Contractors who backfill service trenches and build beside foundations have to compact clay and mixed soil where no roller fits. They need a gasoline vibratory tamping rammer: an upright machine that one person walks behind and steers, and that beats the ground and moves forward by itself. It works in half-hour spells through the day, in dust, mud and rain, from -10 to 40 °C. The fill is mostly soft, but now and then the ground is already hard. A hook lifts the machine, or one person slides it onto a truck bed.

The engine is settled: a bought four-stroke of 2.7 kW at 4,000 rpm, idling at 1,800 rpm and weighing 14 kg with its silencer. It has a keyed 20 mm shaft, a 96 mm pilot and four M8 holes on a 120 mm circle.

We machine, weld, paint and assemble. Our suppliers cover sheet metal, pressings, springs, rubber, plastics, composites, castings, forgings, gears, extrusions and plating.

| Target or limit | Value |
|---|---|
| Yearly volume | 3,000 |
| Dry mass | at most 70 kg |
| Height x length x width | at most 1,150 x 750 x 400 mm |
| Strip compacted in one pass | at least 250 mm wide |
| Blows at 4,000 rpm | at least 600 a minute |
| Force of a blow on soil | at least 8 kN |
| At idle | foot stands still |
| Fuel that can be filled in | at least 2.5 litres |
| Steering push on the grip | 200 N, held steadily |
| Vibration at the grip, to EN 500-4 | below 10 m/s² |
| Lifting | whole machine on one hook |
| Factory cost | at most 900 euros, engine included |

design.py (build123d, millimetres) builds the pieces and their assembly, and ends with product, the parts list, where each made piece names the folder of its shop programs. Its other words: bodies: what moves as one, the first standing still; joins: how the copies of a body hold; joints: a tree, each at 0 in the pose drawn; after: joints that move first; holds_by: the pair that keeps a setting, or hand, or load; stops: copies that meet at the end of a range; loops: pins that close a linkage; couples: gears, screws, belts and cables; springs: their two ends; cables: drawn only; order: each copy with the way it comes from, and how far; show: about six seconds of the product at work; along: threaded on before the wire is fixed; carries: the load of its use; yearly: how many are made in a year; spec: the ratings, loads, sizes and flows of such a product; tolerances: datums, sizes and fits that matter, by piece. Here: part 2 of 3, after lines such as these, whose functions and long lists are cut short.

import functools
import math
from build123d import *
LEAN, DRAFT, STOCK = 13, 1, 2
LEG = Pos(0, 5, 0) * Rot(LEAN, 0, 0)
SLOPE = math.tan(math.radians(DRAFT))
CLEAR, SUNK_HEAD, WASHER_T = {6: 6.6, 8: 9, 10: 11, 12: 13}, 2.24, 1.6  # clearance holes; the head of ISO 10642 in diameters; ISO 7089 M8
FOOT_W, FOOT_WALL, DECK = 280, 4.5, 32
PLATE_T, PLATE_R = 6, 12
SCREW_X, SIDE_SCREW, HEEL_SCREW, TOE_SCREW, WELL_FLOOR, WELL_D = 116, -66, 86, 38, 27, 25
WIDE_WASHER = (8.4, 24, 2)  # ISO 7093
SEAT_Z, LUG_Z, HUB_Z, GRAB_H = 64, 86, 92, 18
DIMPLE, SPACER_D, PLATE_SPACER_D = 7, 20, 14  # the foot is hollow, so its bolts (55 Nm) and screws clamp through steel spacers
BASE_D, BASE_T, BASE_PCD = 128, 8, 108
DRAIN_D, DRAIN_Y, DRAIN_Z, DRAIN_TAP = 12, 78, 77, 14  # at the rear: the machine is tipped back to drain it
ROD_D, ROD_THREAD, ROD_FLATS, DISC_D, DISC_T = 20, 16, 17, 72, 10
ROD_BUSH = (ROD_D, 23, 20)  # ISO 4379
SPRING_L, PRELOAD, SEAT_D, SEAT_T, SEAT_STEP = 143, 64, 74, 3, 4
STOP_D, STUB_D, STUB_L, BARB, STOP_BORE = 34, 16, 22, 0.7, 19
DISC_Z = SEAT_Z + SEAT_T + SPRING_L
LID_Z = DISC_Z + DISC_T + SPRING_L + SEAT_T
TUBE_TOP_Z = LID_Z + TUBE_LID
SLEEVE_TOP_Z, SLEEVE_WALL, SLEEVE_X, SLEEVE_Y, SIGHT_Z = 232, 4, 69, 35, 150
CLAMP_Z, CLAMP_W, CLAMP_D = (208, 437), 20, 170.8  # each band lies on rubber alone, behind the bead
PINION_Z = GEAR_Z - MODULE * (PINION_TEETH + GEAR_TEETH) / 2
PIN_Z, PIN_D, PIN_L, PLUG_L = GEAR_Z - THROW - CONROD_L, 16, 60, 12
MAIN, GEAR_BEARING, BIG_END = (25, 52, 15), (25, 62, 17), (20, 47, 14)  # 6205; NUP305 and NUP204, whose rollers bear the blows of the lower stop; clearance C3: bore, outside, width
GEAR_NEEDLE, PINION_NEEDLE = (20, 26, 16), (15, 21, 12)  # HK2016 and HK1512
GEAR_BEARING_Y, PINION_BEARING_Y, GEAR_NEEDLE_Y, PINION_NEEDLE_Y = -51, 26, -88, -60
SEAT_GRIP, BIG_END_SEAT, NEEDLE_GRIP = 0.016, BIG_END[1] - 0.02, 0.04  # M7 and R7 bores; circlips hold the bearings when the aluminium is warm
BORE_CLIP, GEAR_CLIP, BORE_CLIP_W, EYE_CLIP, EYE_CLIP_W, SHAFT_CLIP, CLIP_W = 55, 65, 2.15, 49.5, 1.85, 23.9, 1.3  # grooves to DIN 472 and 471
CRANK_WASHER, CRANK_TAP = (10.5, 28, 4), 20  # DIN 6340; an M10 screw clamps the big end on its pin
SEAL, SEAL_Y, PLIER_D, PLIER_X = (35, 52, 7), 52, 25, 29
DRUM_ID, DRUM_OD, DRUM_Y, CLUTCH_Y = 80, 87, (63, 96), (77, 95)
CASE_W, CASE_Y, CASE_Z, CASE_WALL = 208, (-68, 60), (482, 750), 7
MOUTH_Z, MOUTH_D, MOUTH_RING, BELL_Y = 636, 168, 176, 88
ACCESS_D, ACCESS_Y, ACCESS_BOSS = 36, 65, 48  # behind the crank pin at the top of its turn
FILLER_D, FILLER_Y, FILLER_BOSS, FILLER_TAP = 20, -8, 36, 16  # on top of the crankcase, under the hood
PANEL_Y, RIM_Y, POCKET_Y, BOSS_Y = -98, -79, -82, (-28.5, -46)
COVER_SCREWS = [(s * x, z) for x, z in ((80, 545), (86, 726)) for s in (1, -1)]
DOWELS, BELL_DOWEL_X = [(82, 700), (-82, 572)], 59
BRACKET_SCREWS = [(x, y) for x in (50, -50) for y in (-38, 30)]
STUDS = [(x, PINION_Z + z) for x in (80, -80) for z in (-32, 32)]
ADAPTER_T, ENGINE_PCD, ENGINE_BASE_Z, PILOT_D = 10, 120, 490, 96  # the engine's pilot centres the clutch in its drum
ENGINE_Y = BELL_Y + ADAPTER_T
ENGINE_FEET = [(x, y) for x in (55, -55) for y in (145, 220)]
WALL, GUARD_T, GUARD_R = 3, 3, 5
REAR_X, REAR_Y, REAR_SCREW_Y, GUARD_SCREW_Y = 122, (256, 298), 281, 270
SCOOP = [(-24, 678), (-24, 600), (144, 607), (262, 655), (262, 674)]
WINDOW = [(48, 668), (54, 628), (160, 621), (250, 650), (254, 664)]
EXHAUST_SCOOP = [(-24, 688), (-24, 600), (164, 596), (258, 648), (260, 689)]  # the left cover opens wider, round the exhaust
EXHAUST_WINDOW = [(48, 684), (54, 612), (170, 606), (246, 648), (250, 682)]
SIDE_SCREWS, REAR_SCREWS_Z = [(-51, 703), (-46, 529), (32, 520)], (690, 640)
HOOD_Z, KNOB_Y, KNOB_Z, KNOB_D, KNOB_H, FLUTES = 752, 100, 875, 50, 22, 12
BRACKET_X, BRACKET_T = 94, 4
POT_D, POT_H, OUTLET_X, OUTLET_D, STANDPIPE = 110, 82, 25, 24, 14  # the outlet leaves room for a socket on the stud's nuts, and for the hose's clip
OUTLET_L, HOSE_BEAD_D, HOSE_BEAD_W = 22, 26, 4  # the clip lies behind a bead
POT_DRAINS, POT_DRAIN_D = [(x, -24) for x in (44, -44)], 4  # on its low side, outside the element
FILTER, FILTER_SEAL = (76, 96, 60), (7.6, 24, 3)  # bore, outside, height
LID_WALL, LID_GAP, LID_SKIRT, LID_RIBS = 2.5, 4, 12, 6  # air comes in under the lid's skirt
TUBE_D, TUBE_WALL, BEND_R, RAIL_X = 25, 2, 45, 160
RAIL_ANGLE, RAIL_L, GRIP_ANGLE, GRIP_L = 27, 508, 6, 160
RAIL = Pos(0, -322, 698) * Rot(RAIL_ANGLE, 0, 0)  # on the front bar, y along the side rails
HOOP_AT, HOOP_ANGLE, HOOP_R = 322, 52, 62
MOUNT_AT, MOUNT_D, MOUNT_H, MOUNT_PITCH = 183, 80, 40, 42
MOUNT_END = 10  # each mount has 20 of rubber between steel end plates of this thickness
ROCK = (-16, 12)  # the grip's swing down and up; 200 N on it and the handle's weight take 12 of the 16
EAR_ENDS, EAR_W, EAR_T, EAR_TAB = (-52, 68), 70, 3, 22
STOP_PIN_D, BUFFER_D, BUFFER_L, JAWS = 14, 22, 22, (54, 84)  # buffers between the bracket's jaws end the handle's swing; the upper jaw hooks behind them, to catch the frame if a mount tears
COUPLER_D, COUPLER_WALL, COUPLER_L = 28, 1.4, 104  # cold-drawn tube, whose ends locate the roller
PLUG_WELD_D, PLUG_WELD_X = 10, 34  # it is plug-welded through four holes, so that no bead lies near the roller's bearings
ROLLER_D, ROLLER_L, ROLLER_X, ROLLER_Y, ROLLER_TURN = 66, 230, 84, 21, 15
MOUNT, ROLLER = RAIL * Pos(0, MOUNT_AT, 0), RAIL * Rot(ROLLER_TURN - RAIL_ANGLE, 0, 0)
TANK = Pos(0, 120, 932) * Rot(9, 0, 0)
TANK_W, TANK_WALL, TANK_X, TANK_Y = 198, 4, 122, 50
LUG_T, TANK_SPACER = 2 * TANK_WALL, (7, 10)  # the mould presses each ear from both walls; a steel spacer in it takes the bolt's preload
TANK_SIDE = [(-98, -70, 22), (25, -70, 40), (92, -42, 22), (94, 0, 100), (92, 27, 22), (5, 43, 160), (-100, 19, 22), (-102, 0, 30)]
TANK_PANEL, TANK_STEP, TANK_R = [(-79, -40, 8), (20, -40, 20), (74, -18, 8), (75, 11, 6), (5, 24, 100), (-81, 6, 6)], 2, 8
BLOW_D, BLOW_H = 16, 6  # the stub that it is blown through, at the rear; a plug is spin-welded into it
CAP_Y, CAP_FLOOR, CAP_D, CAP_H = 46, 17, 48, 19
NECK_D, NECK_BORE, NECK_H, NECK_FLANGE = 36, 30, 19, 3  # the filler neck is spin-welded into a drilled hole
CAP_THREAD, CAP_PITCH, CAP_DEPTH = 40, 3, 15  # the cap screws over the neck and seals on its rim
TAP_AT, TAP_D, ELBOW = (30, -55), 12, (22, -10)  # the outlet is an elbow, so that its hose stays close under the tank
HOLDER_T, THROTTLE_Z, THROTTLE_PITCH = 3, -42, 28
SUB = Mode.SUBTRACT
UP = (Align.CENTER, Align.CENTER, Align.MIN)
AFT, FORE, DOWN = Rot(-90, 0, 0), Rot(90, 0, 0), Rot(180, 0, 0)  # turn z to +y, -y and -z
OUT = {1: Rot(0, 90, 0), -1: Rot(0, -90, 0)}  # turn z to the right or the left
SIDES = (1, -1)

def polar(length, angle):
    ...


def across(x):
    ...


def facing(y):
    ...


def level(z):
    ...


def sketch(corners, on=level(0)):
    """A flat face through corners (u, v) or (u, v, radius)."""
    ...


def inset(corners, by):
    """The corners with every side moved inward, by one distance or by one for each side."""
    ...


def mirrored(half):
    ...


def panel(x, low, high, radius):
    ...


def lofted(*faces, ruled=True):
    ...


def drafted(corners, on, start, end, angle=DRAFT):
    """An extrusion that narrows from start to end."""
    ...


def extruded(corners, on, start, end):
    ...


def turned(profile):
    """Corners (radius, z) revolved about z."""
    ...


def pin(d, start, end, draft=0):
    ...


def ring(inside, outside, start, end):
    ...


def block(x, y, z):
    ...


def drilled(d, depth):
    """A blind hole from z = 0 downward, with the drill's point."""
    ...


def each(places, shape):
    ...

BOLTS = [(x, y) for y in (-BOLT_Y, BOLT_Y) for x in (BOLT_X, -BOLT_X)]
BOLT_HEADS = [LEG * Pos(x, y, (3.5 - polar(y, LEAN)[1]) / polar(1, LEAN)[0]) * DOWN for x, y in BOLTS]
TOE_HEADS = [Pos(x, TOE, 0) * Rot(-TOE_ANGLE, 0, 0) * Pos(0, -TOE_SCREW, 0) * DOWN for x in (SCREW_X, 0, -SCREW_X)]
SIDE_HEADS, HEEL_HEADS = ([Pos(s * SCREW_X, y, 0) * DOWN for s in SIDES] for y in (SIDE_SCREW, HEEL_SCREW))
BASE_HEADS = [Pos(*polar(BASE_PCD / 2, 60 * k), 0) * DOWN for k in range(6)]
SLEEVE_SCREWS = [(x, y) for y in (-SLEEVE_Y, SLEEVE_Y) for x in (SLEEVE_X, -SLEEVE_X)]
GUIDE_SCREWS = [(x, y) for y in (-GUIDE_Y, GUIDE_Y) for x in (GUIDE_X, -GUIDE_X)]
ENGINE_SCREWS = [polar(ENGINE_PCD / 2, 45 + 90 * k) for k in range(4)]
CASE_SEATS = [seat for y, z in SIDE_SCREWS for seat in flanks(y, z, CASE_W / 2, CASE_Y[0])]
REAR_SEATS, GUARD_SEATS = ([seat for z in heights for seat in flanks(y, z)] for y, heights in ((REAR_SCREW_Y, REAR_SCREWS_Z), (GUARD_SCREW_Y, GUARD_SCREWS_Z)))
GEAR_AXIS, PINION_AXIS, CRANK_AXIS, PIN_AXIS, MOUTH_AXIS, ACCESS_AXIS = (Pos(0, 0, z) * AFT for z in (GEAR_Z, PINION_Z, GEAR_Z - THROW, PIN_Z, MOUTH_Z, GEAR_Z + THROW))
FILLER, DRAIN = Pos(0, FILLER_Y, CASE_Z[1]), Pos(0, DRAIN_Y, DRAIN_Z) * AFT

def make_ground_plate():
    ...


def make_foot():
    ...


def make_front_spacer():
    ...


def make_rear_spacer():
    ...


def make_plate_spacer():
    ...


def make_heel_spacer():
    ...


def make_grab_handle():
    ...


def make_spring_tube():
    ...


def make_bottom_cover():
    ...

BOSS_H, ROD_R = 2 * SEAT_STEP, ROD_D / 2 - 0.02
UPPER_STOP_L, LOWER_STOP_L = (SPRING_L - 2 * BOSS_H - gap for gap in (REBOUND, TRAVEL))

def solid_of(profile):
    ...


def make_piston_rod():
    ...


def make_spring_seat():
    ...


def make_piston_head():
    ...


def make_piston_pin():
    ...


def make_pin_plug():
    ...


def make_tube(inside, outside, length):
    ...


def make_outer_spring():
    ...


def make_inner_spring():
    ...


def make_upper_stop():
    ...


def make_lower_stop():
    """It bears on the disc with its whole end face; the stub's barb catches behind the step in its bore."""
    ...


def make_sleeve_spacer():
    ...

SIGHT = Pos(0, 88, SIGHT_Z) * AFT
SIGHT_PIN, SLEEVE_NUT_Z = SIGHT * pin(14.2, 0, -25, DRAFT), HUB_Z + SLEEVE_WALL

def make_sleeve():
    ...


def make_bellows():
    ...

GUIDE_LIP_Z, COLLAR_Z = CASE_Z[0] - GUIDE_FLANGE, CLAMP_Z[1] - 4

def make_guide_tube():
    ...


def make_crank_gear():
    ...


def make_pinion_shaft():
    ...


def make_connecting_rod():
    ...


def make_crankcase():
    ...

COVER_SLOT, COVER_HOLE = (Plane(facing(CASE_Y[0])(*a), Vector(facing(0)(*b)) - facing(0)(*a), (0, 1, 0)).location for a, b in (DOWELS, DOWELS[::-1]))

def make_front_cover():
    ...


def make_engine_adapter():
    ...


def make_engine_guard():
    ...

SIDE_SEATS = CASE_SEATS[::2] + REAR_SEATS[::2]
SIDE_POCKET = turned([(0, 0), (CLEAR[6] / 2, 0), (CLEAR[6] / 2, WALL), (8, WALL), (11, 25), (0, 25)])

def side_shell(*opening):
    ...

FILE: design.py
def make_right_cover(scoop=SCOOP, window=WINDOW):
    with BuildPart() as cover:
        add(side_shell(scoop, window))
        add(each(SIDE_SEATS, SIDE_POCKET), mode=SUB)
    return cover.part


def make_left_cover():
    return make_right_cover(EXHAUST_SCOOP, EXHAUST_WINDOW).mirror(Plane.YZ)

def rear_form(wall):
    edge, (front, back) = mirrored([(REAR_X + (REAR_SCREW_Y - REAR_Y[0]) * SLOPE, 524, 6), (REAR_X + (REAR_SCREW_Y - REAR_Y[0]) * SLOPE, 708, 14)]), REAR_Y
    with BuildPart() as form:
        add(drafted(inset(edge, wall), facing, front, back + 5))
        add(extruded(inset([(0, 500), (back - 18, 500), (back, 630, 200), (back, 730), (0, 730)], wall), across, -150, 150), mode=Mode.INTERSECT)
    return form.part


@functools.cache
def rear_moulding():
    with BuildPart() as cover:
        add(rear_form(0))
        add(rear_form(WALL), mode=SUB)
        add(drafted(mirrored([(94, 500), (94, 635, 20), (62, 672, 20)]), facing, REAR_Y[0], REAR_Y[1] + 1, -DRAFT), mode=SUB)  # round the starter
        with Locations(*[(s * (REAR_X - 4.5), 0, z + k * 6.2) for z in REAR_SCREWS_Z for s in SIDES for k in SIDES]):  # pairs of ribs keep the nuts from turning
            add(drafted(mirrored([(3, -1.2), (3, 1.2)]), facing, REAR_Y[1] - 2, REAR_SCREW_Y - 8, 0.6))
    return cover.part


def make_rear_cover():
    with BuildPart() as cover:
        add(rear_moulding())
        add(each(REAR_SEATS + GUARD_SEATS, pin(CLEAR[6], 1, -WALL - 1)), mode=SUB)
    return cover.part


MOUNT_Y, MOUNT_Z = tuple((LEG.inverse() * MOUNT).position)[1:]
MOUNT_HOLES = [tuple((LEG.inverse() * MOUNT * Pos(0, 0, s * MOUNT_PITCH / 2)).position)[1:] for s in SIDES]
STOP_AT = (EAR_ENDS[1] - EAR_T / 2, -(EAR_TAB + STOP_PIN_D) / 2)  # along and over the rail, from the mount: under the mount plate's rear tab


def jaw(angle):
    """The edge that a buffer meets when the handle has swung so far, from its root to its tip."""
    swung = LEG.inverse() * MOUNT * Rot(angle + math.degrees(math.atan2(*STOP_AT[::-1])), 0, 0)
    return [tuple((swung * Pos(0, reach, math.copysign(BUFFER_D / 2, angle))).position)[1:] for reach in JAWS]


(LOW_ROOT, LOW_TIP), (HIGH_ROOT, HIGH_TIP) = (jaw(angle) for angle in ROCK)
BRACKET_Y, FOLD_TOP = (-56, LOW_TIP[0], KNOB_Y + 32), CASE_Z[1] + 2 * BRACKET_T + 1
BRACKET_SIDE = [(BRACKET_Y[0], FOLD_TOP), (BRACKET_Y[1], FOLD_TOP), (*LOW_TIP, 2), (*LOW_ROOT, 6), (*HIGH_ROOT, 6), (*HIGH_TIP, 4), (HIGH_TIP[0] + 4, MOUNT_Z + 1, 3), (HIGH_TIP[0] + 13, MOUNT_Z + 1, 3),
                (HIGH_TIP[0] + 13, MOUNT_Z + 28, 4), (HIGH_TIP[0] + 3, MOUNT_Z + 35, 4), (-22, MOUNT_Z + 35, 24)]
BRACKET_FLOOR = mirrored([(BRACKET_X - 2 * BRACKET_T - 1, BRACKET_Y[0]), (BRACKET_X - 2 * BRACKET_T - 1, BRACKET_Y[1]), (70, BRACKET_Y[1]), (42, BRACKET_Y[2], 12)])
BRACKET_HOLES = [(x, y, CLEAR[8]) for x, y in BRACKET_SCREWS + [(0, KNOB_Y)]] + [(x, KNOB_Y + y, POT_DRAIN_D + 3) for x, y in POT_DRAINS] + [(OUTLET_X, KNOB_Y, HOSE_BEAD_D + 1), (0, FILLER_Y, FILLER_BOSS)]


def make_handle_bracket():
    x, t, z = BRACKET_X, BRACKET_T, CASE_Z[1]
    with BuildPart() as bracket:
        add(extruded([(x - 2 * t - 1, z), (x, z, 2 * t), (x, z + 2 * t + 1), (x - t, z + 2 * t + 1), (x - t, z + t, t), (x - 2 * t - 1, z + t)], facing, *BRACKET_Y[:2]))
        add(extruded(BRACKET_SIDE, across, x - t, x))
        add([Pos(x, y, h) * OUT[-1] * pin(CLEAR[8], 0, t) for y, h in MOUNT_HOLES], mode=SUB)
        mirror(about=Plane.YZ)
        add(extruded(BRACKET_FLOOR, level, z, z + t))
        add([Pos(a, b) * pin(d, z, z + t) for a, b, d in BRACKET_HOLES], mode=SUB)
    return bracket.part


POT_RIM, LID_H = POT_D / 2 + POT_H * SLOPE, KNOB_Z - WALL - CASE_Z[1] - BRACKET_T - POT_H
POT_HOLES = [Pos(OUTLET_X, 0) * pin(OUTLET_D - 4.5, STANDPIPE, -OUTLET_L, 0.5), pin(CLEAR[8], 0, WALL), *(Pos(x, y) * pin(POT_DRAIN_D, 0, WALL) for x, y in POT_DRAINS)]
HOSE_SEAT = [(OUTLET_D / 2 - 0.5, -OUTLET_L), (HOSE_BEAD_D / 2, HOSE_BEAD_W - OUTLET_L - 1), (OUTLET_D / 2, HOSE_BEAD_W - OUTLET_L), (OUTLET_D / 2, 0)]


def make_filter_housing():
    with BuildPart() as pot:
        add(pin(POT_D, 0, POT_H, -DRAFT))
        add(pin(POT_D - 5, WALL, POT_H, -DRAFT), mode=SUB)
        with Locations((OUTLET_X, 0)):  # the outlet stands above the floor, where grit lies
            add([solid_of(HOSE_SEAT), pin(OUTLET_D, WALL, STANDPIPE, DRAFT)])
        add(POT_HOLES, mode=SUB)
    return pot.part


def make_filter_lid():
    """A roof over the pot. Its ribs stand on the pot's rim, and its top carries the hood."""
    r, t = POT_RIM + LID_GAP, LID_WALL
    outside = [(0, LID_H), (20, LID_H, 5), (r + t, 9, 5), (r + t + 0.4, -LID_SKIRT), (0, -LID_SKIRT)]
    rib = [(r - 14, 17), (r - 13, 0), (POT_RIM + 0.3, 0), (POT_RIM + 0.6, -8), (r + 1, -8), (r + 1, 8)]
    with BuildPart() as lid:
        add(turned(outside))
        add(turned(inset(outside, [t, t, t, 0, 0])), mode=SUB)
        with PolarLocations(0, LID_RIBS, 30):
            add(lofted(*[sketch(rib, lambda x, z: (x, s * (1 + z * SLOPE), z)) for s in SIDES]))
        Hole(CLEAR[8] / 2)
    return lid.part


def hood_form(wall):
    """The hood's outside, or the room under a skin of that thickness: a crowned top between two bevelled sides."""
    low = HOOD_Z - 10
    crown = inset([(-98, low), (-96, 814, 50), (-22, 871, 70), (170, 904), (175, low)], wall)
    top = inset([(-88, low), (-86, 812, 50), (-22, 865, 70), (170, 900), (175, low)], wall)
    side = inset([(-62, low), (-60, 800, 40), (-6, 843, 55), (170, 872), (175, low)], 0.45 * wall)
    tops = [sketch(top, lambda y, z: (s * (76 - 0.14 * (y + 22) - 0.45 * wall), y, z)) for s in SIDES]
    sides = [sketch(side, lambda y, z: (s * (104 - wall - SLOPE * (z - low) - 0.03 * (y + 60)), y, z)) for s in SIDES]
    with BuildPart() as form:
        add(lofted(tops[0], sketch(crown, across(0)), tops[1], ruled=False))
        add([lofted(a, b) for a, b in zip(tops, sides)])
        well = inset(panel(33, 46, 200, 10), -0.8 * wall)
        add(drafted(well, level, KNOB_Z - wall, KNOB_Z + 32, -20), mode=SUB)
    return form.part


HOOD_HOLES, HOOD_HOLE_D = [Pos(s * 90, 94, 840) * OUT[s] for s in SIDES], 12

@functools.cache
def hood_moulding():
    r = MOUNT_D / 2 + 4
    below = [(-120, 700), (-120, HOOD_Z), (MOUNT_Y - r - 2, HOOD_Z), (MOUNT_Y - r, MOUNT_Z + r, r - 2), (MOUNT_Y + r - 8, MOUNT_Z + r, 24), (MOUNT_Y + r + 4, 826), (102, 826), (118, 835, 10), (128, 868), (150, 910), (220, 910), (220, 700)]
    with BuildPart() as ribs:  # they stand on the handle bracket
        for s in SIDES:
            add(Pos(s * 66, 0) * drafted([(-1.7, -110), (1.7, -110), (1.7, -40), (-1.7, -40)], level, 870, CASE_Z[1] + BRACKET_T, 0.5))
        add(hood_form(1), mode=Mode.INTERSECT)
    with BuildPart() as hood:
        add(hood_form(0))
        add(hood_form(WALL), mode=SUB)
        add(ribs.part)
        add(extruded(below, across, -120, 120), mode=SUB)
        add(Pos(0, KNOB_Y) * pin(CLEAR[8], KNOB_Z - WALL, KNOB_Z), mode=SUB)
    return hood.part


def make_hood():
    with BuildPart() as hood:
        add(hood_moulding())
        add(each(HOOD_HOLES, pin(HOOD_HOLE_D, 0, 20)), mode=SUB)
    return hood.part


def fluted(d, height):
    with BuildPart() as grip:
        add(turned([(0, 0), (d / 2, 0), (d / 2 - 0.8, height, 3), (0, height)]))
        with PolarLocations(d / 2 + 2.2, FLUTES):
            add(pin(8, 0, height, -3), mode=SUB)
    return grip.part


def make_knob():
    with BuildPart() as knob:
        add(fluted(KNOB_D, KNOB_H))
        add(turned([(8, 0), (KNOB_D / 2 - 4, 0), (KNOB_D / 2 - 5.2, KNOB_H - WALL), (8.4, KNOB_H - WALL)]), mode=SUB)
        add([pin(8.4, 0, KNOB_H - WALL, DRAFT), DOWN * drilled(9, 13)], mode=SUB)
    return knob.part


# Handle


def bent(corners, radius):
    with BuildPart() as tube:
        with BuildLine() as path:
            FilletPolyline(*corners, radius=radius)
        with BuildSketch(Plane(corners[0], z_dir=Vector(corners[1]) - Vector(corners[0]))):
            Circle(TUBE_D / 2)
            Circle(TUBE_D / 2 - TUBE_WALL, mode=SUB)
        sweep(path=path.line)
    return tube.part


GRIP = polar(GRIP_L, GRIP_ANGLE - RAIL_ANGLE)
HANDLE_HALF = [(15, 0, 0), (RAIL_X, 0, 0), (RAIL_X, RAIL_L, 0), (RAIL_X, RAIL_L + GRIP[0], GRIP[1])]
HOOP_END = polar(6, HOOP_ANGLE)
HOOP = mirrored([(RAIL_X - HOOP_END[0], 0, HOOP_END[1]), (0, 0, RAIL_X * math.tan(math.radians(HOOP_ANGLE)))])


def make_handle():
    return bent(mirrored(HANDLE_HALF), BEND_R)

def make_hoop():
    with BuildPart() as hoop:
        add(bent(HOOP, HOOP_R))
        add([Pos(s * RAIL_X, 0) * AFT * pin(TUBE_D, -TUBE_D, TUBE_D) for s in SIDES], mode=SUB)  # notched to the rails
    return hoop.part


PLUG_WELDS = [Pos(0, 0, COUPLER_L / 2 + s * PLUG_WELD_X) * AFT for s in SIDES]


def make_coupler():
    with BuildPart() as coupler:
        add(make_tube(COUPLER_D - 2 * COUPLER_WALL, COUPLER_D, COUPLER_L))
        add(each(PLUG_WELDS, pin(PLUG_WELD_D, -COUPLER_D, COUPLER_D)), mode=SUB)
    return coupler.part


EAR_RAIL = RAIL_X - BRACKET_X - MOUNT_H  # from the mount's face to the middle of the rail
EAR = [(EAR_ENDS[0] + 2 * EAR_T + 1, EAR_TAB / 2), (-30, EAR_W / 2, 25), (14, EAR_W / 2, 40), (EAR_ENDS[1] - 2 * EAR_T - 1, EAR_TAB / 2)]


def make_mount_plate():
    t = EAR_T
    with BuildPart() as plate:
        add(extruded(EAR + [(x, -y, *r) for x, y, *r in reversed(EAR)], level, 0, t))
        for end, s in zip(EAR_ENDS, SIDES):
            add(extruded([(end + s * (2 * t + 1), 0), (end, 0, 2 * t), (end, EAR_RAIL - 7), (end + s * t, EAR_RAIL - 7), (end + s * t, t, t), (end + s * (2 * t + 1), t)], facing, -EAR_TAB / 2, EAR_TAB / 2))
        add(Pos(0, 0, EAR_RAIL) * OUT[1] * pin(TUBE_D, -100, 100), mode=SUB)
        with GridLocations(0, MOUNT_PITCH, 1, 2):
            Hole(CLEAR[8] / 2)
    return plate.part


PIN_TIP, BUFFER_X = 4, BRACKET_X - BRACKET_T / 2 - BUFFER_L / 2
SADDLE = (-STOP_AT[1], 0, RAIL_X - BUFFER_X)  # the middle of the rail
STOP_PIN = [(STOP_PIN_D / 2 - 1.5, -PIN_TIP), (STOP_PIN_D / 2, -1), (STOP_PIN_D / 2, 0), (STOP_PIN_D / 2 - BARB, 0), (STOP_PIN_D / 2 - BARB, BUFFER_L), (STOP_PIN_D / 2, BUFFER_L), (STOP_PIN_D / 2, SADDLE[2] + 8)]


def make_stop_pin():
    with BuildPart() as stop:
        add(solid_of(STOP_PIN))
        add(Pos(*SADDLE) * AFT * pin(TUBE_D, -TUBE_D, TUBE_D), mode=SUB)
    return stop.part


def make_stop_buffer():
    return make_tube(STOP_PIN_D - 2 * BARB - 0.2, BUFFER_D, BUFFER_L)


HOLDER_X, HOLDER_TAB, HOLDER_TOP = RAIL_X - TUBE_D / 2, 26, -LUG_T / 2 - 2 * HOLDER_T - 1
HOLDER_WEB = mirrored([(36, -58, 12), (TANK_Y + HOLDER_TAB / 2, -38, 8), (TANK_Y + HOLDER_TAB / 2, HOLDER_TOP), (TANK_Y - HOLDER_TAB / 2, HOLDER_TOP), (TANK_Y - HOLDER_TAB / 2 - 4, HOLDER_TOP - 4)])


def make_tank_holder():
    x, t, z = HOLDER_X, HOLDER_T, -LUG_T / 2
    with BuildPart() as holder:
        add(extruded(HOLDER_WEB, across, x - t, x))
        with Locations((0, TANK_Y), (0, -TANK_Y)):
            add(extruded([(x, HOLDER_TOP), (x, z, 2 * t), (TANK_X - 12, z), (TANK_X - 12, z - t), (x - t, z - t, t), (x - t, HOLDER_TOP)], facing, -HOLDER_TAB / 2, HOLDER_TAB / 2))
            add(Pos(TANK_X, 0) * pin(CLEAR[6], z - t, z), mode=SUB)
        add([Pos(x, s * THROTTLE_PITCH / 2, THROTTLE_Z) * OUT[-1] * pin(CLEAR[6], 0, t) for s in SIDES], mode=SUB)
    return holder.part


ROLLER_SCREWS = [(x, y) for x in (ROLLER_X, -ROLLER_X) for y in (ROLLER_Y, -ROLLER_Y)]
ROLLER_POCKET, ROLLER_FLOOR, ROLLER_BORE = 10.4, 10, TUBE_D + 0.8
GATE_Y, GATE_W, GATE_H = 16.5, 4, 2  # a flat land on the hub's free end takes the gate, clear of the other half and of the bar


def roller_pocket():
    """Takes the screw's head in one half, and holds its nut in the other."""
    return drafted([polar(ROLLER_POCKET / math.sqrt(3), 60 * k) for k in range(6)], level, ROLLER_FLOOR, ROLLER_D / 2, -DRAFT) + pin(CLEAR[6] + 0.4, ROLLER_FLOOR, 0, DRAFT)


def make_roller_half():
    r, end = ROLLER_D / 2, ROLLER_L / 2
    outside = [(0, 0), (25, 0), (25, 20, 100), (28, 53), (r - 2, 54), (r, 58, 3), (r, end - 6, 3), (r - 5, end - 3.5), (21, end - 3), (20, end - 0.8), (12, end), (0, end)]
    rooms = [[(0, 0), (22, 0), (22, 20, 100), (25.3, 52.8), (0, 54.2)], [(0, 55.4), (28.5, 57), (r - 3, 58.5), (r - 3, end - 7.5), (r - 6, end - 6.2), (18.6, end - 5.6), (17.6, end - 3.5), (0, end - 2)]]
    with BuildPart() as half:
        with Locations(OUT[1], OUT[-1]):
            add(turned(outside))
            add([turned(room) for room in rooms], mode=SUB)
        with Locations(*ROLLER_SCREWS):
            add(pin(15.5, 0, r, -DRAFT))
        with Locations((end - 1, GATE_Y)):
            Box(2, GATE_W, GATE_H, align=UP)
        add([OUT[1] * ring(ROLLER_D, 120, -end, end), OUT[1] * pin(ROLLER_BORE, -end, end)], mode=SUB)
        with Locations(*ROLLER_SCREWS):
            add(roller_pocket(), mode=SUB)
        split(bisect_by=Plane.XY)
    return half.part


TANK_BOLTS = [(x, y) for x in (TANK_X, -TANK_X) for y in (TANK_Y, -TANK_Y)]


def tank_crown(half):
    """All between two flanks that are drafted both ways from the parting."""
    return extruded(mirrored([(half - 2, -80), (half, 0, 200), (half - 2, 80)]), facing, -120, 120)


def tank_form(wall):
    """The tank's outside, or the room in it: a bevelled body with a well for the cap and a raised panel on each flank."""
    half, edge, bevel = TANK_W / 2 - wall, 72 - 0.24 * wall, inset(TANK_SIDE, 13 + 0.62 * wall)
    with BuildPart() as well:
        add(drafted(inset(panel(29, 4, 130, 12), -0.52 * wall), level, CAP_FLOOR - wall, 50, -35))
        fillet(well.faces().sort_by(Axis.Z)[0].edges(), 4 + wall)
    with BuildPart() as panels:
        add([lofted(*[sketch(inset(TANK_PANEL, by + 0.4 * wall), across(s * (half + by))) for by in (-3, TANK_STEP + 1)]) for s in SIDES])
        add(tank_crown(half + TANK_STEP), mode=Mode.INTERSECT)
    with BuildPart() as form:
        add(lofted(*[sketch(c, across(x)) for c, x in ((bevel, -half - 0.1), (inset(TANK_SIDE, wall), -edge), (inset(TANK_SIDE, wall), edge), (bevel, half + 0.1))]))
        add(tank_crown(half), mode=Mode.INTERSECT)
        fillet([e for e in form.edges() if abs(e.center().X) > edge - 1 and e.bounding_box().size.X < 2 and e.bounding_box().size.Y < 150], TANK_R - wall)
        add(well.part, mode=SUB)
        fillet(form.edges(Select.NEW), TANK_R - wall)
        add(panels.part)
    return form.part


TANK_NECK, BLOW_STUB = Pos(0, CAP_Y, CAP_FLOOR), Pos(0, TANK_SIDE[3][0] - 0.4) * AFT
LUG, LUGS = mirrored([(20, TANK_W / 2 - 2), (13, TANK_X + 13, 10)]), [Pos(0, y) * Rot(0, 0, -math.copysign(90, x)) for x, y in TANK_BOLTS]


def spout(d, height, wall):
    """The outside or the inside of a neck, with the round at its root."""
    r = d / 2 - wall
    return turned([(0, -wall - 1), (d / 2 + 2, -wall - 1), (d / 2 + 2, -wall), (r, -wall, 1.5 + wall), (r, height), (0, height)])


@functools.cache
def tank_outside():
    with BuildPart() as tank:
        add([tank_form(0), BLOW_STUB * spout(BLOW_D, BLOW_H, 0)])
        with Locations(*LUGS):
            add([drafted(LUG, level, 0, s * LUG_T / 2, 2) for s in SIDES])
    return tank.part


def make_tank():
    inside = TANK_W / 2 + TANK_STEP - TANK_WALL
    with BuildPart() as tank:
        add(tank_outside())
        add([tank_form(TANK_WALL), BLOW_STUB * spout(BLOW_D, BLOW_H, TANK_WALL)], mode=SUB)
        with Locations(*LUGS):  # the crease where the two walls meet in an ear
            add(lofted(sketch(panel(21.5, -5.2, 5.2, 4), facing(inside - 2)), sketch(panel(15.2, -0.3, 0.3, 0.2), facing(inside + 2.1))), mode=SUB)
        add([TANK_NECK * pin(NECK_D, -2 * TANK_WALL, 0), Pos(*TAP_AT) * pin(TAP_D, -80, -50)], mode=SUB)
        with Locations(*TANK_BOLTS):
            Hole((TANK_SPACER[1] - 0.1) / 2)
    return tank.part


NECK_THREAD_Z = NECK_FLANGE + 1.5 * CAP_PITCH  # above its relief
NECK_PROFILE = [(NECK_D / 2, -TANK_WALL), (NECK_D / 2, 0), (CAP_D / 2, 0), (CAP_D / 2, NECK_FLANGE), (NECK_D / 2, NECK_FLANGE), (NECK_D / 2, NECK_THREAD_Z),
                (CAP_THREAD / 2, NECK_THREAD_Z), (CAP_THREAD / 2, NECK_H - 2), (CAP_THREAD / 2 - 2, NECK_H)]


def make_filler_neck():
    with BuildPart() as neck:
        add(solid_of(NECK_PROFILE))
        Hole(NECK_BORE / 2)
    return neck.part


def make_tank_spacer():
    return make_tube(*TANK_SPACER, LUG_T)


# Bought parts


def hexagon(flats, start, end):
    return extruded([polar(flats / math.sqrt(3), 60 * k) for k in range(6)], level, start, end)


def make_socket_screw(d, length):
    head, key = {6: (10, 5), 8: (13, 6), 10: (16, 8)}[d]
    with BuildPart() as screw:
        add(solid_of([(d / 2 - 0.6, -length), (d / 2, 0.6 - length), (d / 2, 0), (head / 2, 0), (head / 2, 0.9 * d), (0.45 * head, d)]))
        add(hexagon(key, 0.45 * d, d), mode=SUB)
    return screw.part


def make_flange_bolt(length):
    with BuildPart() as bolt:
        add(solid_of([(2.4, -length), (3, 0.6 - length), (3, 0), (7.1, 0), (7.1, 1.1), (5, 2)]))
        add(hexagon(10, 1, 6.6))
    return bolt.part


def make_sunk_screw(d, length):
    with BuildPart() as screw:
        add(solid_of([(0.4 * d, -length), (d / 2, 0.1 * d - length), (d / 2, (1 - SUNK_HEAD) * d / 2), (SUNK_HEAD * d / 2, 0)]))
        add(hexagon({8: 5, 12: 8}[d], -0.44 * d, 0), mode=SUB)
    return screw.part


def make_nut(d, flats, height, collar=0, flange=0):
    with BuildPart() as nut:
        add(hexagon(flats, 0, height))
        if collar:
            add(pin(0.94 * flats, height, collar, 20))
        if flange:
            add(solid_of([(flange / 2, 0), (flange / 2, 1.8), (flats / 2, 3.6)]))
        Hole(d / 2)
    return nut.part


def make_bearing(size, outer):
    bore, outside, width = size
    step = 0.16 * (outside - bore)
    return make_tube(bore + 2 * step + 0.2, outside, width) if outer else make_tube(bore, bore + 2 * step, width)


def make_needle_cup(size):
    bore, outside, width = size
    with BuildPart() as cup:
        add(ring(bore + 0.8, outside, 0, width))
        add(pin(outside - 2, 1, width - 1), mode=SUB)
    return cup.part


def make_needles(size):
    return Pos(0, 0, 1.1) * make_tube(size[0] + 0.02, size[1] - 2.04, size[2] - 2.2)


def make_circlip(inside, outside, thick, gap):
    with BuildPart() as clip:
        add(ring(inside, outside, 0, thick))
        Box(gap, outside, thick, align=(Align.CENTER, Align.MAX, Align.MIN), mode=SUB)
    return clip.part


def make_shaft_seal():
    r, wide, w = SEAL[0] / 2, (SEAL[1] - SEAT_GRIP) / 2, SEAL[2]
    return turned([(wide, 0), (wide, w), (wide - 2, w), (wide - 2, 2), (r + 2.2, 2), (r + 2.2, w - 0.4), (r + 1.4, w - 0.4), (r, 5), (r + 1.5, 0)])


def make_o_ring(bore, cord):
    return Solid.make_torus((bore + cord) / 2, cord / 2)


def make_band_clamp():
    with BuildPart() as clamp:
        add(ring(CLAMP_D, CLAMP_D + 3, 0, CLAMP_W))
        with Locations((0, CLAMP_D / 2 + 8.5, CLAMP_W / 2)):  # its bolt and trunnions
            add([OUT[1] * pin(6, -28, 24), OUT[1] * hexagon(10, 23, 29)])
            with GridLocations(34, 0, 2, 1):
                add(extruded([(-6, -9), (6, -9), (6, 6, 5), (-6, 6, 5)], level, -CLAMP_W / 2, CLAMP_W / 2))
    return clamp.part


def make_sight_plug():
    with BuildPart() as plug:
        add([pin(16, -12, 0), pin(22, 0, 2), hexagon(19, 2, 8)])
        add(pin(12, 7, 8), mode=SUB)
    return plug.part


def make_filler_plug():
    with BuildPart() as plug:
        add([pin(FILLER_D, -14, 0), pin(25, 0, 4), hexagon(19, 4, 12)])
    return plug.part


def make_socket_plug(d, length, key, head=0):
    with BuildPart() as plug:
        add(pin(d, -length, 0))
        if head:
            add(pin(d + 8, 0, head))
        add(hexagon(key, head - 0.5 * length - 0.5 * head, head), mode=SUB)
    return plug.part


CARB = (83, 170, 655)
SHIELD_SIDE, EXHAUST = [(138, 622, 18), (242, 622, 18), (242, 700, 18), (138, 700, 18)], Pos(-100, 162, 646) * OUT[-1]


def make_engine():
    y = ENGINE_Y
    with BuildPart() as engine:
        add([PINION_AXIS * pin(140, y, y + 22), PINION_AXIS * ring(90, PILOT_D - 0.04, y - 5, y)])
        add(extruded(mirrored([(66, ENGINE_BASE_Z), (66, 508), (62, 512), (62, 612, 20), (40, 640)]), facing, y + 21, 236))
        add(extruded(panel(36, 135, 222, 12), level, 630, 712))
        add([extruded(panel(52, 126, 232, 10), level, z, z + 3) for z in range(644, 712, 9)])  # cooling fins
        add(lofted(*[sketch(inset(panel(48, 132, 228, 24), d), level(z)) for d, z in ((0, 711), (2, 726), (6, 734), (14, 738))]))  # head cover
        add(Pos(*CARB) * OUT[-1] * pin(24, -14, 52))  # carburettor, with its bowl and primer
        add([Pos(*CARB) * block(30, 44, 34), Pos(*CARB) * pin(34, -42, 0), Pos(*CARB) * pin(18, 0, 32, 8)])
        add(Pos(60, 146, 508) * Rot(0, 68, 0) * pin(24, -10, 42))  # oil filler, whose dipstick draws out between cover and guard
        add([PINION_AXIS * pin(20.06, y, y + 30), PINION_AXIS * pin(31, y + 19.9, y + 30)], mode=SUB)
        add([PINION_AXIS * Pos(a, b, y) * DOWN * drilled(8, 18) for a, b in ENGINE_SCREWS] + [Pos(a, b, ENGINE_BASE_Z) * DOWN * drilled(8, 16) for a, b in ENGINE_FEET], mode=SUB)
    return engine.part


def make_engine_covers():
    with BuildPart() as covers:
        add(extruded(mirrored([(88, 494, 60), (88, 640, 60), (50, 700, 20)]), facing, 236, 266))  # fan shroud
        add(PINION_AXIS * turned([(0, 266), (76, 266), (72, 300, 14), (36, 310), (0, 310)]))  # recoil starter
        add([PINION_AXIS * Rot(0, 0, 20 * k) * Pos(56, 0, 306) * block(26, 5, 12) for k in range(18)], mode=SUB)
        add([PINION_AXIS * Pos(*polar(62, -60), 288) * pin(14, 0, 26), PINION_AXIS * Pos(*polar(62, -60), 316) * block(52, 16, 12)])  # its grip
        add([extruded(SHIELD_SIDE, across, -100, -54), EXHAUST * pin(36, 0, 10)])  # heat shield, with a collar round the outlet
        add([extruded(inset(SHIELD_SIDE, 1), across, -99, -54), EXHAUST * pin(34, -1, 10)], mode=SUB)
    return covers.part


def make_silencer():
    with BuildPart() as silencer:
        add(extruded(inset(SHIELD_SIDE, 7), across, -93, -58))
        add([EXHAUST * ring(17, 20, -7, 6), Pos(0, 190, 667) * OUT[-1] * pin(22, 52, 58)])
    return silencer.part


KEY = Pos(0, 10, sum(CLUTCH_Y) / 2) * block(6, 6, 14)


def make_engine_shaft():
    with BuildPart() as shaft:
        add(solid_of([(6, CLUTCH_Y[0] - 8), (6, CLUTCH_Y[0] + 1), (10, CLUTCH_Y[0] + 1), (10, CLUTCH_Y[1]), (12, CLUTCH_Y[1]), (12, ENGINE_Y - 0.5), (10, ENGINE_Y - 0.5), (10, ENGINE_Y + 20), (15, ENGINE_Y + 20), (15, ENGINE_Y + 29.9)]))
        add(KEY, mode=SUB)
    return shaft.part


def make_clutch():
    with BuildPart() as clutch:
        add(ring(52, DRUM_ID, CLUTCH_Y[0], CLUTCH_Y[1] - 1))
        with PolarLocations(34, 3):
            Box(20, 8, 400, mode=SUB)
        add([ring(20.02, 34, *CLUTCH_Y), ring(30, 60, CLUTCH_Y[0] + 4, CLUTCH_Y[1] - 4), ring(12.5, 30, CLUTCH_Y[0], CLUTCH_Y[0] + 0.9)])
        add(Pos(0, 10.1, CLUTCH_Y[0] + 1) * Solid.make_box(6.02, 6.2, 20).moved(Pos(-3.01, -3.1)), mode=SUB)
    return clutch.part


def make_mount_half():
    """A rubber mount is one block that twists; each end goes with what it is screwed to"""
    with BuildPart() as half:
        add(pin(MOUNT_D, 0, MOUNT_H / 2))
        with GridLocations(0, MOUNT_PITCH, 1, 2):
            add(pin(8, 0, MOUNT_END), mode=SUB)
    return half.part


def make_air_filter():
    inside, outside, height = FILTER
    return turned([(inside / 2, 0), (outside / 2, 0), (outside / 2, height), (4.2, height), (4.2, height - 5), (inside / 2, height - 5)])


def make_wing_nut():
    with BuildPart() as nut:
        add(pin(16, 0, 10, 10))
        add(extruded(mirrored([(7, 1), (20, 9, 5), (19, 20.8, 5), (10, 20.8, 3), (5, 9)]), facing, -1.5, 1.5))
        Hole(4)
    return nut.part


def make_fuel_cap():
    with BuildPart() as cap:
        add(Pos(0, 0, -CAP_DEPTH) * fluted(CAP_D, CAP_H))
        add(pin(CAP_THREAD, -CAP_DEPTH, 0), mode=SUB)
    return cap.part


def make_tank_outlet():
    reach, drop = ELBOW
    with BuildPart() as elbow:
        add(solid_of([(5, drop - 4), (5, -4), (9, -4), (9, 0), (6.5, 0), (6.5, TANK_WALL), (7.2, TANK_WALL), (5.5, TANK_WALL + 4)]))
        add(Pos(0, 0, drop) * OUT[1] * pin(6, 0, reach))
        add([pin(4, drop - 2, TANK_WALL + 4), Pos(0, 0, drop) * OUT[1] * pin(3.5, 0, reach)], mode=SUB)
    return elbow.part


THROTTLE = TANK * Pos(HOLDER_X - HOLDER_T, 0, THROTTLE_Z) * OUT[-1]  # z inward, x up
LEVER_PIVOT, LEVER_SWING = 16, 20


def make_throttle_body():
    with BuildPart() as body:
        add(extruded([(-14, -24, 6), (30, -24, 14), (30, 24, 14), (-14, 24, 6)], level, 0, 24))
        add(Pos(-14, 0, 14) * OUT[-1] * pin(16, 0, 14))  # fuel cock
        add(Pos(LEVER_PIVOT, 0) * extruded([(-9, -9), (0, -9), (20, -16), (20, 16), (0, 9), (-9, 9)], level, 8, 14), mode=SUB)
        add(Pos(LEVER_PIVOT, 0) * pin(6, 8, 14))
        with GridLocations(0, THROTTLE_PITCH, 1, 2):
            add(pin(6, 0, 16), mode=SUB)
    return body.part

def make_throttle_lever():
    with BuildPart() as lever:
        add([pin(16, 8.1, 13.9), extruded([(0, -5), (44, -5), (44, 5), (0, 5)], level, 8.1, 13.9)])
        add(extruded([(38, -8, 3), (56, -11, 4), (56, 11, 4), (38, 8, 3)], level, 1, 21))
        Hole(3.03)
    return lever.part


if __name__ == "__main__":
    gear, pinion, crank, wrist = (LEG * axis for axis in (GEAR_AXIS, PINION_AXIS, CRANK_AXIS, PIN_AXIS))
    up = lambda z: LEG * Pos(0, 0, z)
    on = lambda axis, y: axis * Pos(0, 0, y)
    mounts = [MOUNT * Plane((s * BRACKET_X, 0, 0), (0, 1, 0), (s, 0, 0)).location for s in SIDES]
    mount_holes = [mount * Pos(0, s * MOUNT_PITCH / 2) for mount in mounts for s in SIDES]
    filter_floor = LEG * Pos(0, KNOB_Y, CASE_Z[1] + BRACKET_T)
    gear_bearing, pinion_bearing, crank_end = on(gear, GEAR_BEARING_Y), on(pinion, PINION_BEARING_Y), on(crank, BIG_END[2] / 2)
    nut6, nut8, washer = make_nut(6, 10, 5.2, 7), make_nut(8, 13, 6.8, 9.2), ring(8.4, 16, 0, WASHER_T)
    plate_seats = [on(h, -WELL_FLOOR) * DOWN for h in TOE_HEADS + SIDE_HEADS] + [on(h, -DECK) * DOWN for h in HEEL_HEADS]
    sleeve_seats = [LEG * Pos(x, y, SLEEVE_NUT_Z) for x, y in SLEEVE_SCREWS]
    knob, filter_top = LEG * Pos(0, KNOB_Y, KNOB_Z + 0.5), on(filter_floor, WALL + FILTER[2])

    buffers = [MOUNT * Plane((s * BUFFER_X, *STOP_AT), (0, 0, 1), (s, 0, 0)).location for s in SIDES]
    assembly = Compound(children=[
        LEG * make_crankcase(),  # Crankcase-1
        LEG * make_front_cover(),  # Front cover-1
        LEG * make_guide_tube(),  # Guide tube-1
        gear * make_crank_gear(),  # Crank gear-1
        pinion * Rot(0, 0, 90) * make_pinion_shaft(),  # Pinion shaft-1
        crank * make_connecting_rod(),  # Connecting rod-1
        up(PIN_Z) * make_piston_head(),  # Piston head-1
        wrist * make_piston_pin(),  # Piston pin-1
        *each([on(wrist, PIN_L / 2), on(wrist * DOWN, PIN_L / 2)], make_pin_plug()),  # Pin plug
        up(DISC_Z) * make_piston_rod(),  # Piston rod-1
        *each([up(DISC_Z + DISC_T), up(SEAT_Z + SEAT_T)], make_outer_spring()),  # Outer spring
        *each([up(DISC_Z + DISC_T + SEAT_STEP), up(SEAT_Z + SEAT_T + SEAT_STEP)], make_inner_spring()),  # Inner spring
        *each([up(LID_Z) * DOWN, up(SEAT_Z)], make_spring_seat()),  # Spring seat
        up(DISC_Z + DISC_T + BOSS_H) * make_upper_stop(),  # Upper stop-1
        up(DISC_Z - BOSS_H - LOWER_STOP_L) * make_lower_stop(),  # Lower stop-1
        up(TUBE_TOP_Z) * DOWN * make_tube(ROD_BUSH[0], ROD_BUSH[1] + 0.04, ROD_BUSH[2]),  # Rod bush-1
        LEG * make_spring_tube(),  # Spring tube-1
        up(SEAT_Z - BASE_T) * make_bottom_cover(),  # Bottom cover-1
        LEG * make_sleeve(),  # Sleeve-1
        *each([on(seat, -SLEEVE_WALL) for seat in sleeve_seats], make_sleeve_spacer()),  # Sleeve spacer
        LEG * make_bellows(),  # Bellows-1
        Location() * make_foot(),  # Foot-1
        Location() * make_ground_plate(),  # Ground plate-1
        *each([on(h * DOWN, DIMPLE + PLATE_T) for h in BOLT_HEADS[:2]], make_front_spacer()),  # Front spacer
        *each([on(h * DOWN, DIMPLE + PLATE_T) for h in BOLT_HEADS[2:]], make_rear_spacer()),  # Rear spacer
        *each([on(h * DOWN, PLATE_T) for h in TOE_HEADS + SIDE_HEADS], make_plate_spacer()),  # Plate spacer
        *each([on(h * DOWN, PLATE_T) for h in HEEL_HEADS], make_heel_spacer()),  # Heel spacer
        up(LUG_Z) * make_grab_handle(),  # Grab handle-1
        on(pinion, BELL_Y) * make_engine_adapter(),  # Engine adapter-1
        LEG * make_engine_guard(),  # Engine guard-1
        LEG * make_right_cover(),  # Right cover-1
        LEG * make_left_cover(),  # Left cover-1
        LEG * make_rear_cover(),  # Rear cover-1
        LEG * make_handle_bracket(),  # Handle bracket-1
        filter_floor * make_filter_housing(),  # Filter housing-1
        on(filter_floor, POT_H) * make_filter_lid(),  # Filter lid-1
        LEG * make_hood(),  # Hood-1
        knob * make_knob(),  # Knob-1
        RAIL * make_handle(),  # Handle-1
        RAIL * Pos(0, HOOP_AT) * make_hoop(),  # Hoop-1
        on(RAIL * OUT[1], -COUPLER_L / 2) * make_coupler(),  # Coupler-1
        *each([on(mount, MOUNT_H) for mount in mounts], make_mount_plate()),  # Mount plate
        *each(buffers, make_stop_pin()),  # Stop pin
        *each(buffers, make_stop_buffer()),  # Stop buffer
        *each([TANK, TANK * Rot(0, 0, 180)], make_tank_holder()),  # Tank holder
        *each([ROLLER, ROLLER * DOWN], make_roller_half()),  # Roller half
        TANK * make_tank(),  # Tank-1
        TANK * TANK_NECK * make_filler_neck(),  # Filler neck-1
        *each([TANK * Pos(x, y, -LUG_T / 2) for x, y in TANK_BOLTS], make_tank_spacer()),  # Tank spacer
        LEG * make_engine(),  # Engine-1
        LEG * make_engine_covers(),  # Engine covers-1
        LEG * make_silencer(),  # Silencer-1
        pinion * make_engine_shaft(),  # Engine shaft-1
        pinion * KEY,  # Key-1
        pinion * make_clutch(),  # Clutch-1
        on(pinion, CLUTCH_Y[0]) * DOWN * make_nut(12, 18, 6),  # Clutch nut-1
        gear_bearing * make_bearing(GEAR_BEARING, True),  # Gear bearing outer-1
        gear_bearing * make_bearing(GEAR_BEARING, False),  # Gear bearing inner-1
        on(gear_bearing, GEAR_BEARING[2]) * make_circlip(53.5, GEAR_CLIP, 2, 9),  # Gear circlip-1
        pinion_bearing * make_bearing(MAIN, True),  # Main bearing outer-1
        pinion_bearing * make_bearing(MAIN, False),  # Main bearing inner-1
        on(pinion_bearing, MAIN[2]) * make_circlip(45, BORE_CLIP, 2, 7.6),  # Bore circlip-1
        *each([on(b, -1.2) for b in (gear_bearing, pinion_bearing)], make_circlip(SHAFT_CLIP, 30, 1.2, 4.2)),  # Shaft circlip
        on(crank, -BIG_END[2] / 2) * make_bearing(BIG_END, True),  # Big end outer-1
        on(crank, -BIG_END[2] / 2) * make_bearing(BIG_END, False),  # Big end inner-1
        crank_end * make_tube(*CRANK_WASHER),  # Crank washer-1
        on(crank_end, CRANK_WASHER[2]) * make_socket_screw(10, 20),  # Crank screw-1
        crank_end * make_circlip(41, EYE_CLIP, 1.75, 7),  # Eye circlip-1
        on(gear, GEAR_NEEDLE_Y) * make_needle_cup(GEAR_NEEDLE),  # Gear needle cup-1
        on(gear, GEAR_NEEDLE_Y) * make_needles(GEAR_NEEDLE),  # Gear needles-1
        on(pinion, PINION_NEEDLE_Y) * make_needle_cup(PINION_NEEDLE),  # Pinion needle cup-1
        on(pinion, PINION_NEEDLE_Y) * make_needles(PINION_NEEDLE),  # Pinion needles-1
        on(pinion, SEAL_Y + SEAL[2]) * DOWN * make_shaft_seal(),  # Shaft seal-1
        on(LEG * MOUTH_AXIS, CASE_Y[0] + 1.2) * make_o_ring(MOUTH_RING, 3),  # Cover O-ring-1
        *each([up(CASE_Z[0] + 4.75), up(HUB_Z + 4.75)], make_o_ring(96, 2.5)),  # Tube O-ring
        up(SEAT_Z + 1) * make_o_ring(80, 2.5),  # Bottom O-ring-1
        *each([up(z) for z in CLAMP_Z], make_band_clamp()),  # Band clamp
        LEG * SIGHT * make_sight_plug(),  # Sight plug-1
        LEG * FILLER * make_filler_plug(),  # Filler plug-1
        LEG * DRAIN * make_socket_plug(DRAIN_D, 10, 6),  # Drain plug-1
        on(LEG * ACCESS_AXIS, ACCESS_Y) * make_socket_plug(ACCESS_D, 12, 19, 6),  # Crank plug-1
        *each(mounts, make_mount_half()),  # Shock mount inner
        *each([on(mount, MOUNT_H) * DOWN for mount in mounts], make_mount_half()),  # Shock mount outer
        on(filter_floor, WALL) * make_air_filter(),  # Air filter-1
        filter_top * make_tube(*FILTER_SEAL),  # Filter seal-1
        on(filter_top, 0.85 * FILTER_SEAL[2]) * make_wing_nut(),  # Wing nut-1
        on(knob, 12) * pin(8, -150, 0),  # Filter stud-1
        on(filter_floor, WALL) * washer,  # Filter washer-1
        *each([on(filter_floor, WALL + WASHER_T), on(filter_floor, -BRACKET_T) * DOWN], nut8),  # Filter nut
        on(knob, -0.5) * ring(8.4, 16, 0, 0.5),  # Knob washer-1
        knob * DOWN * ring(8, 9, -12, 0),  # Insert-1
        TANK * Pos(0, CAP_Y, CAP_FLOOR + NECK_H) * make_fuel_cap(),  # Fuel cap-1
        TANK * Pos(*TAP_AT, TANK_SIDE[0][1]) * make_tank_outlet(),  # Tank outlet-1
        on(TANK * BLOW_STUB, BLOW_H) * solid_of([(BLOW_D / 2 - TANK_WALL, -6), (BLOW_D / 2 - TANK_WALL, 0), (BLOW_D / 2, 0), (BLOW_D / 2, 3)]),  # Tank plug-1
        THROTTLE * make_throttle_body(),  # Throttle body-1
        THROTTLE * Pos(LEVER_PIVOT, 0) * Rot(0, 0, -LEVER_SWING) * make_throttle_lever(),  # Throttle lever-1
        *each(BOLT_HEADS[:2], make_sunk_screw(12, 90)),  # Front bolt
        *each(BOLT_HEADS[2:], make_sunk_screw(12, 140)),  # Rear bolt
        *each([LEG * Pos(x, y, LUG_Z + GRAB_H * (y > 0)) for x, y in BOLTS], make_nut(12, 18, 12, flange=26)),  # Foot nut
        *each(TOE_HEADS + SIDE_HEADS, make_sunk_screw(8, 40)),  # Plate screw
        *each(HEEL_HEADS, make_sunk_screw(8, 45)),  # Heel screw
        *each(plate_seats, make_tube(*WIDE_WASHER)),  # Plate washer
        *each([on(seat, WIDE_WASHER[2]) for seat in plate_seats], nut8),  # Plate nut
        *each([up(SEAT_Z - BASE_T) * head for head in BASE_HEADS], make_sunk_screw(8, 25)),  # Bottom screw
        *each([LEG * Pos(x, y, SEAT_Z) * DOWN for x, y in SLEEVE_SCREWS], make_sunk_screw(8, 45)),  # Sleeve screw
        *each(sleeve_seats, washer),  # Sleeve washer
        *each([on(seat, WASHER_T) for seat in sleeve_seats], nut8),  # Sleeve nut
        *each([LEG * Pos(x, y, GUIDE_LIP_Z) * DOWN for x, y in GUIDE_SCREWS], make_socket_screw(10, 30)),  # Guide screw
        *each([LEG * Pos(x, POCKET_Y, z) * FORE for x, z in COVER_SCREWS], make_socket_screw(8, 30)),  # Cover screw
        *each([LEG * Pos(x, CASE_Y[0] - 8, z) * AFT for x, z in DOWELS] + [pinion * Pos(s * BELL_DOWEL_X, 0, BELL_Y - 8) for s in SIDES], pin(6, 0, 16)),  # Dowel
        *each([LEG * Pos(x, BELL_Y + 25, z) * AFT for x, z in STUDS], pin(10, -45, 0)),  # Stud
        *each([LEG * Pos(x, ENGINE_Y, z) * AFT for x, z in STUDS], make_nut(10, 16, 8.4, 11.4)),  # Stud nut
        *each([pinion * Pos(x, y, BELL_Y) * DOWN for x, y in ENGINE_SCREWS], make_sunk_screw(8, 25)),  # Engine screw
        *each([LEG * Pos(x, y, ENGINE_BASE_Z - GUARD_T) * DOWN for x, y in ENGINE_FEET], make_socket_screw(8, 16)),  # Guard screw
        *each([LEG * Pos(x, y, CASE_Z[1] + BRACKET_T) for x, y in BRACKET_SCREWS], make_socket_screw(8, 16)),  # Bracket screw
        *each([on(h, -BRACKET_T) * DOWN for h in mount_holes] + [on(h, MOUNT_H + EAR_T) for h in mount_holes], make_socket_screw(8, 12)),  # Mount screw
        *each([on(LEG * seat, WALL) for seat in CASE_SEATS + REAR_SEATS + GUARD_SEATS], make_flange_bolt(16)),  # Side screw
        *each([on(LEG * seat, -WALL) * DOWN * Rot(0, 0, 90) for seat in REAR_SEATS + GUARD_SEATS], nut6),  # Side nut
        *each([ROLLER * Pos(x, y, ROLLER_FLOOR) for x, y in ROLLER_SCREWS], make_socket_screw(6, 30)),  # Roller screw
        *each([ROLLER * DOWN * Pos(x, y, ROLLER_FLOOR) for x, y in ROLLER_SCREWS], nut6),  # Roller nut
        *each([TANK * Pos(x, y, LUG_T / 2) for x, y in TANK_BOLTS], make_flange_bolt(20)),  # Tank screw
        *each([TANK * Pos(x, y, -LUG_T / 2 - HOLDER_T) * DOWN for x, y in TANK_BOLTS], nut6),  # Tank nut
        *each([THROTTLE * Pos(0, s * THROTTLE_PITCH / 2, -HOLDER_T) * DOWN for s in SIDES], make_socket_screw(6, 16)),  # Throttle screw
    ])


def made(name, material, finish):
    return {name: {"folder": name.lower().replace(" ", "_"), "material": material, "finish": finish}}


def unit(name, material, finish, grams, *threads):
    return {"bought": name, "material": material, "finish": finish, "grams": grams, "threads": list(threads)}


def thread(d, pitch, start, inward, length, male=False):
    return {"male": male, "d": d, "pitch": pitch, "from": start, "to": Vector(start) + Vector(inward) * length}


def copies(name, count, first=1):
    return [f"{name}-{k}" for k in range(first, first + count)]


def spot(x, y, z):
    return (LEG * Pos(x, y, z)).position


def way(x, y, z, place=LEG):
    return (Rot(*place.orientation) * Pos(x, y, z)).position


def put(names, direction, travel, **more):
    return {"put": [names] if isinstance(names, str) else names, "from": direction, "travel": travel, **more}


def screwed(name, seats, travel, first=1):
    return [put(f"{name}-{k}", way(0, 0, 1, seat), travel) for k, seat in enumerate(seats, first)]


def slipped(name, seats, travel, sideways):
    """Nuts that are brought in from the side, and then run onto their threads."""
    return [{"put": [f"{name}-{k}"], "path": [way(0, 0, travel, seat), side]} for k, (seat, side) in enumerate(zip(seats, sideways), 1)]


def hose(d, *points, on_handle=1):
    """A hose or cable whose first points go with the handle."""
    return {"d": d, "finish": "black rubber", "through": [["handle" if k < on_handle else "frame", place.position, direction] for k, (place, direction) in enumerate(points)]}


def doweled(inward, flank, seat_y, position):
    """Holds the pinion's bearing seat to the joint face of crankcase and cover, and to its two dowels."""
    lower, upper = (COVER_HOLE * Pos(0, 0, inward)).position, (COVER_SLOT * Pos(0, flank, inward)).position
    return {"datums": [(0, CASE_Y[0], CASE_Z[1] - CASE_WALL), lower, upper], "features": [{"at": (0, seat_y, PINION_Z), "size": "H7", "position": position}, {"at": lower, "size": "H7", "position": 0.03}]}


def hinge(name, on, moves, z, **more):
    return {"name": name, "type": "hinge", "on": on, "moves": moves, "at": spot(0, 0, z), "axis": REARWARD, **more}


ABOVE, BELOW, REARWARD, FORWARD, RIGHT, LEFT = way(0, 0, 1), way(0, 0, -1), way(0, 1, 0), way(0, -1, 0), (1, 0, 0), (-1, 0, 0)

STEEL, CASE_STEEL, CASTING, NYLON = "mild steel S235", "case-hardening steel 16MnCr5", "aluminium A356", "PA6-GF30"
BLACK, SHELL, PAINT = "#26272a plastic", "#f2b705 plastic", "black paint"
ENGINE, CONTROL = "petrol engine 120 cc, 2.7 kW at 4000 rpm, for rammers", "throttle control with detents, fuel cock and stop switch"
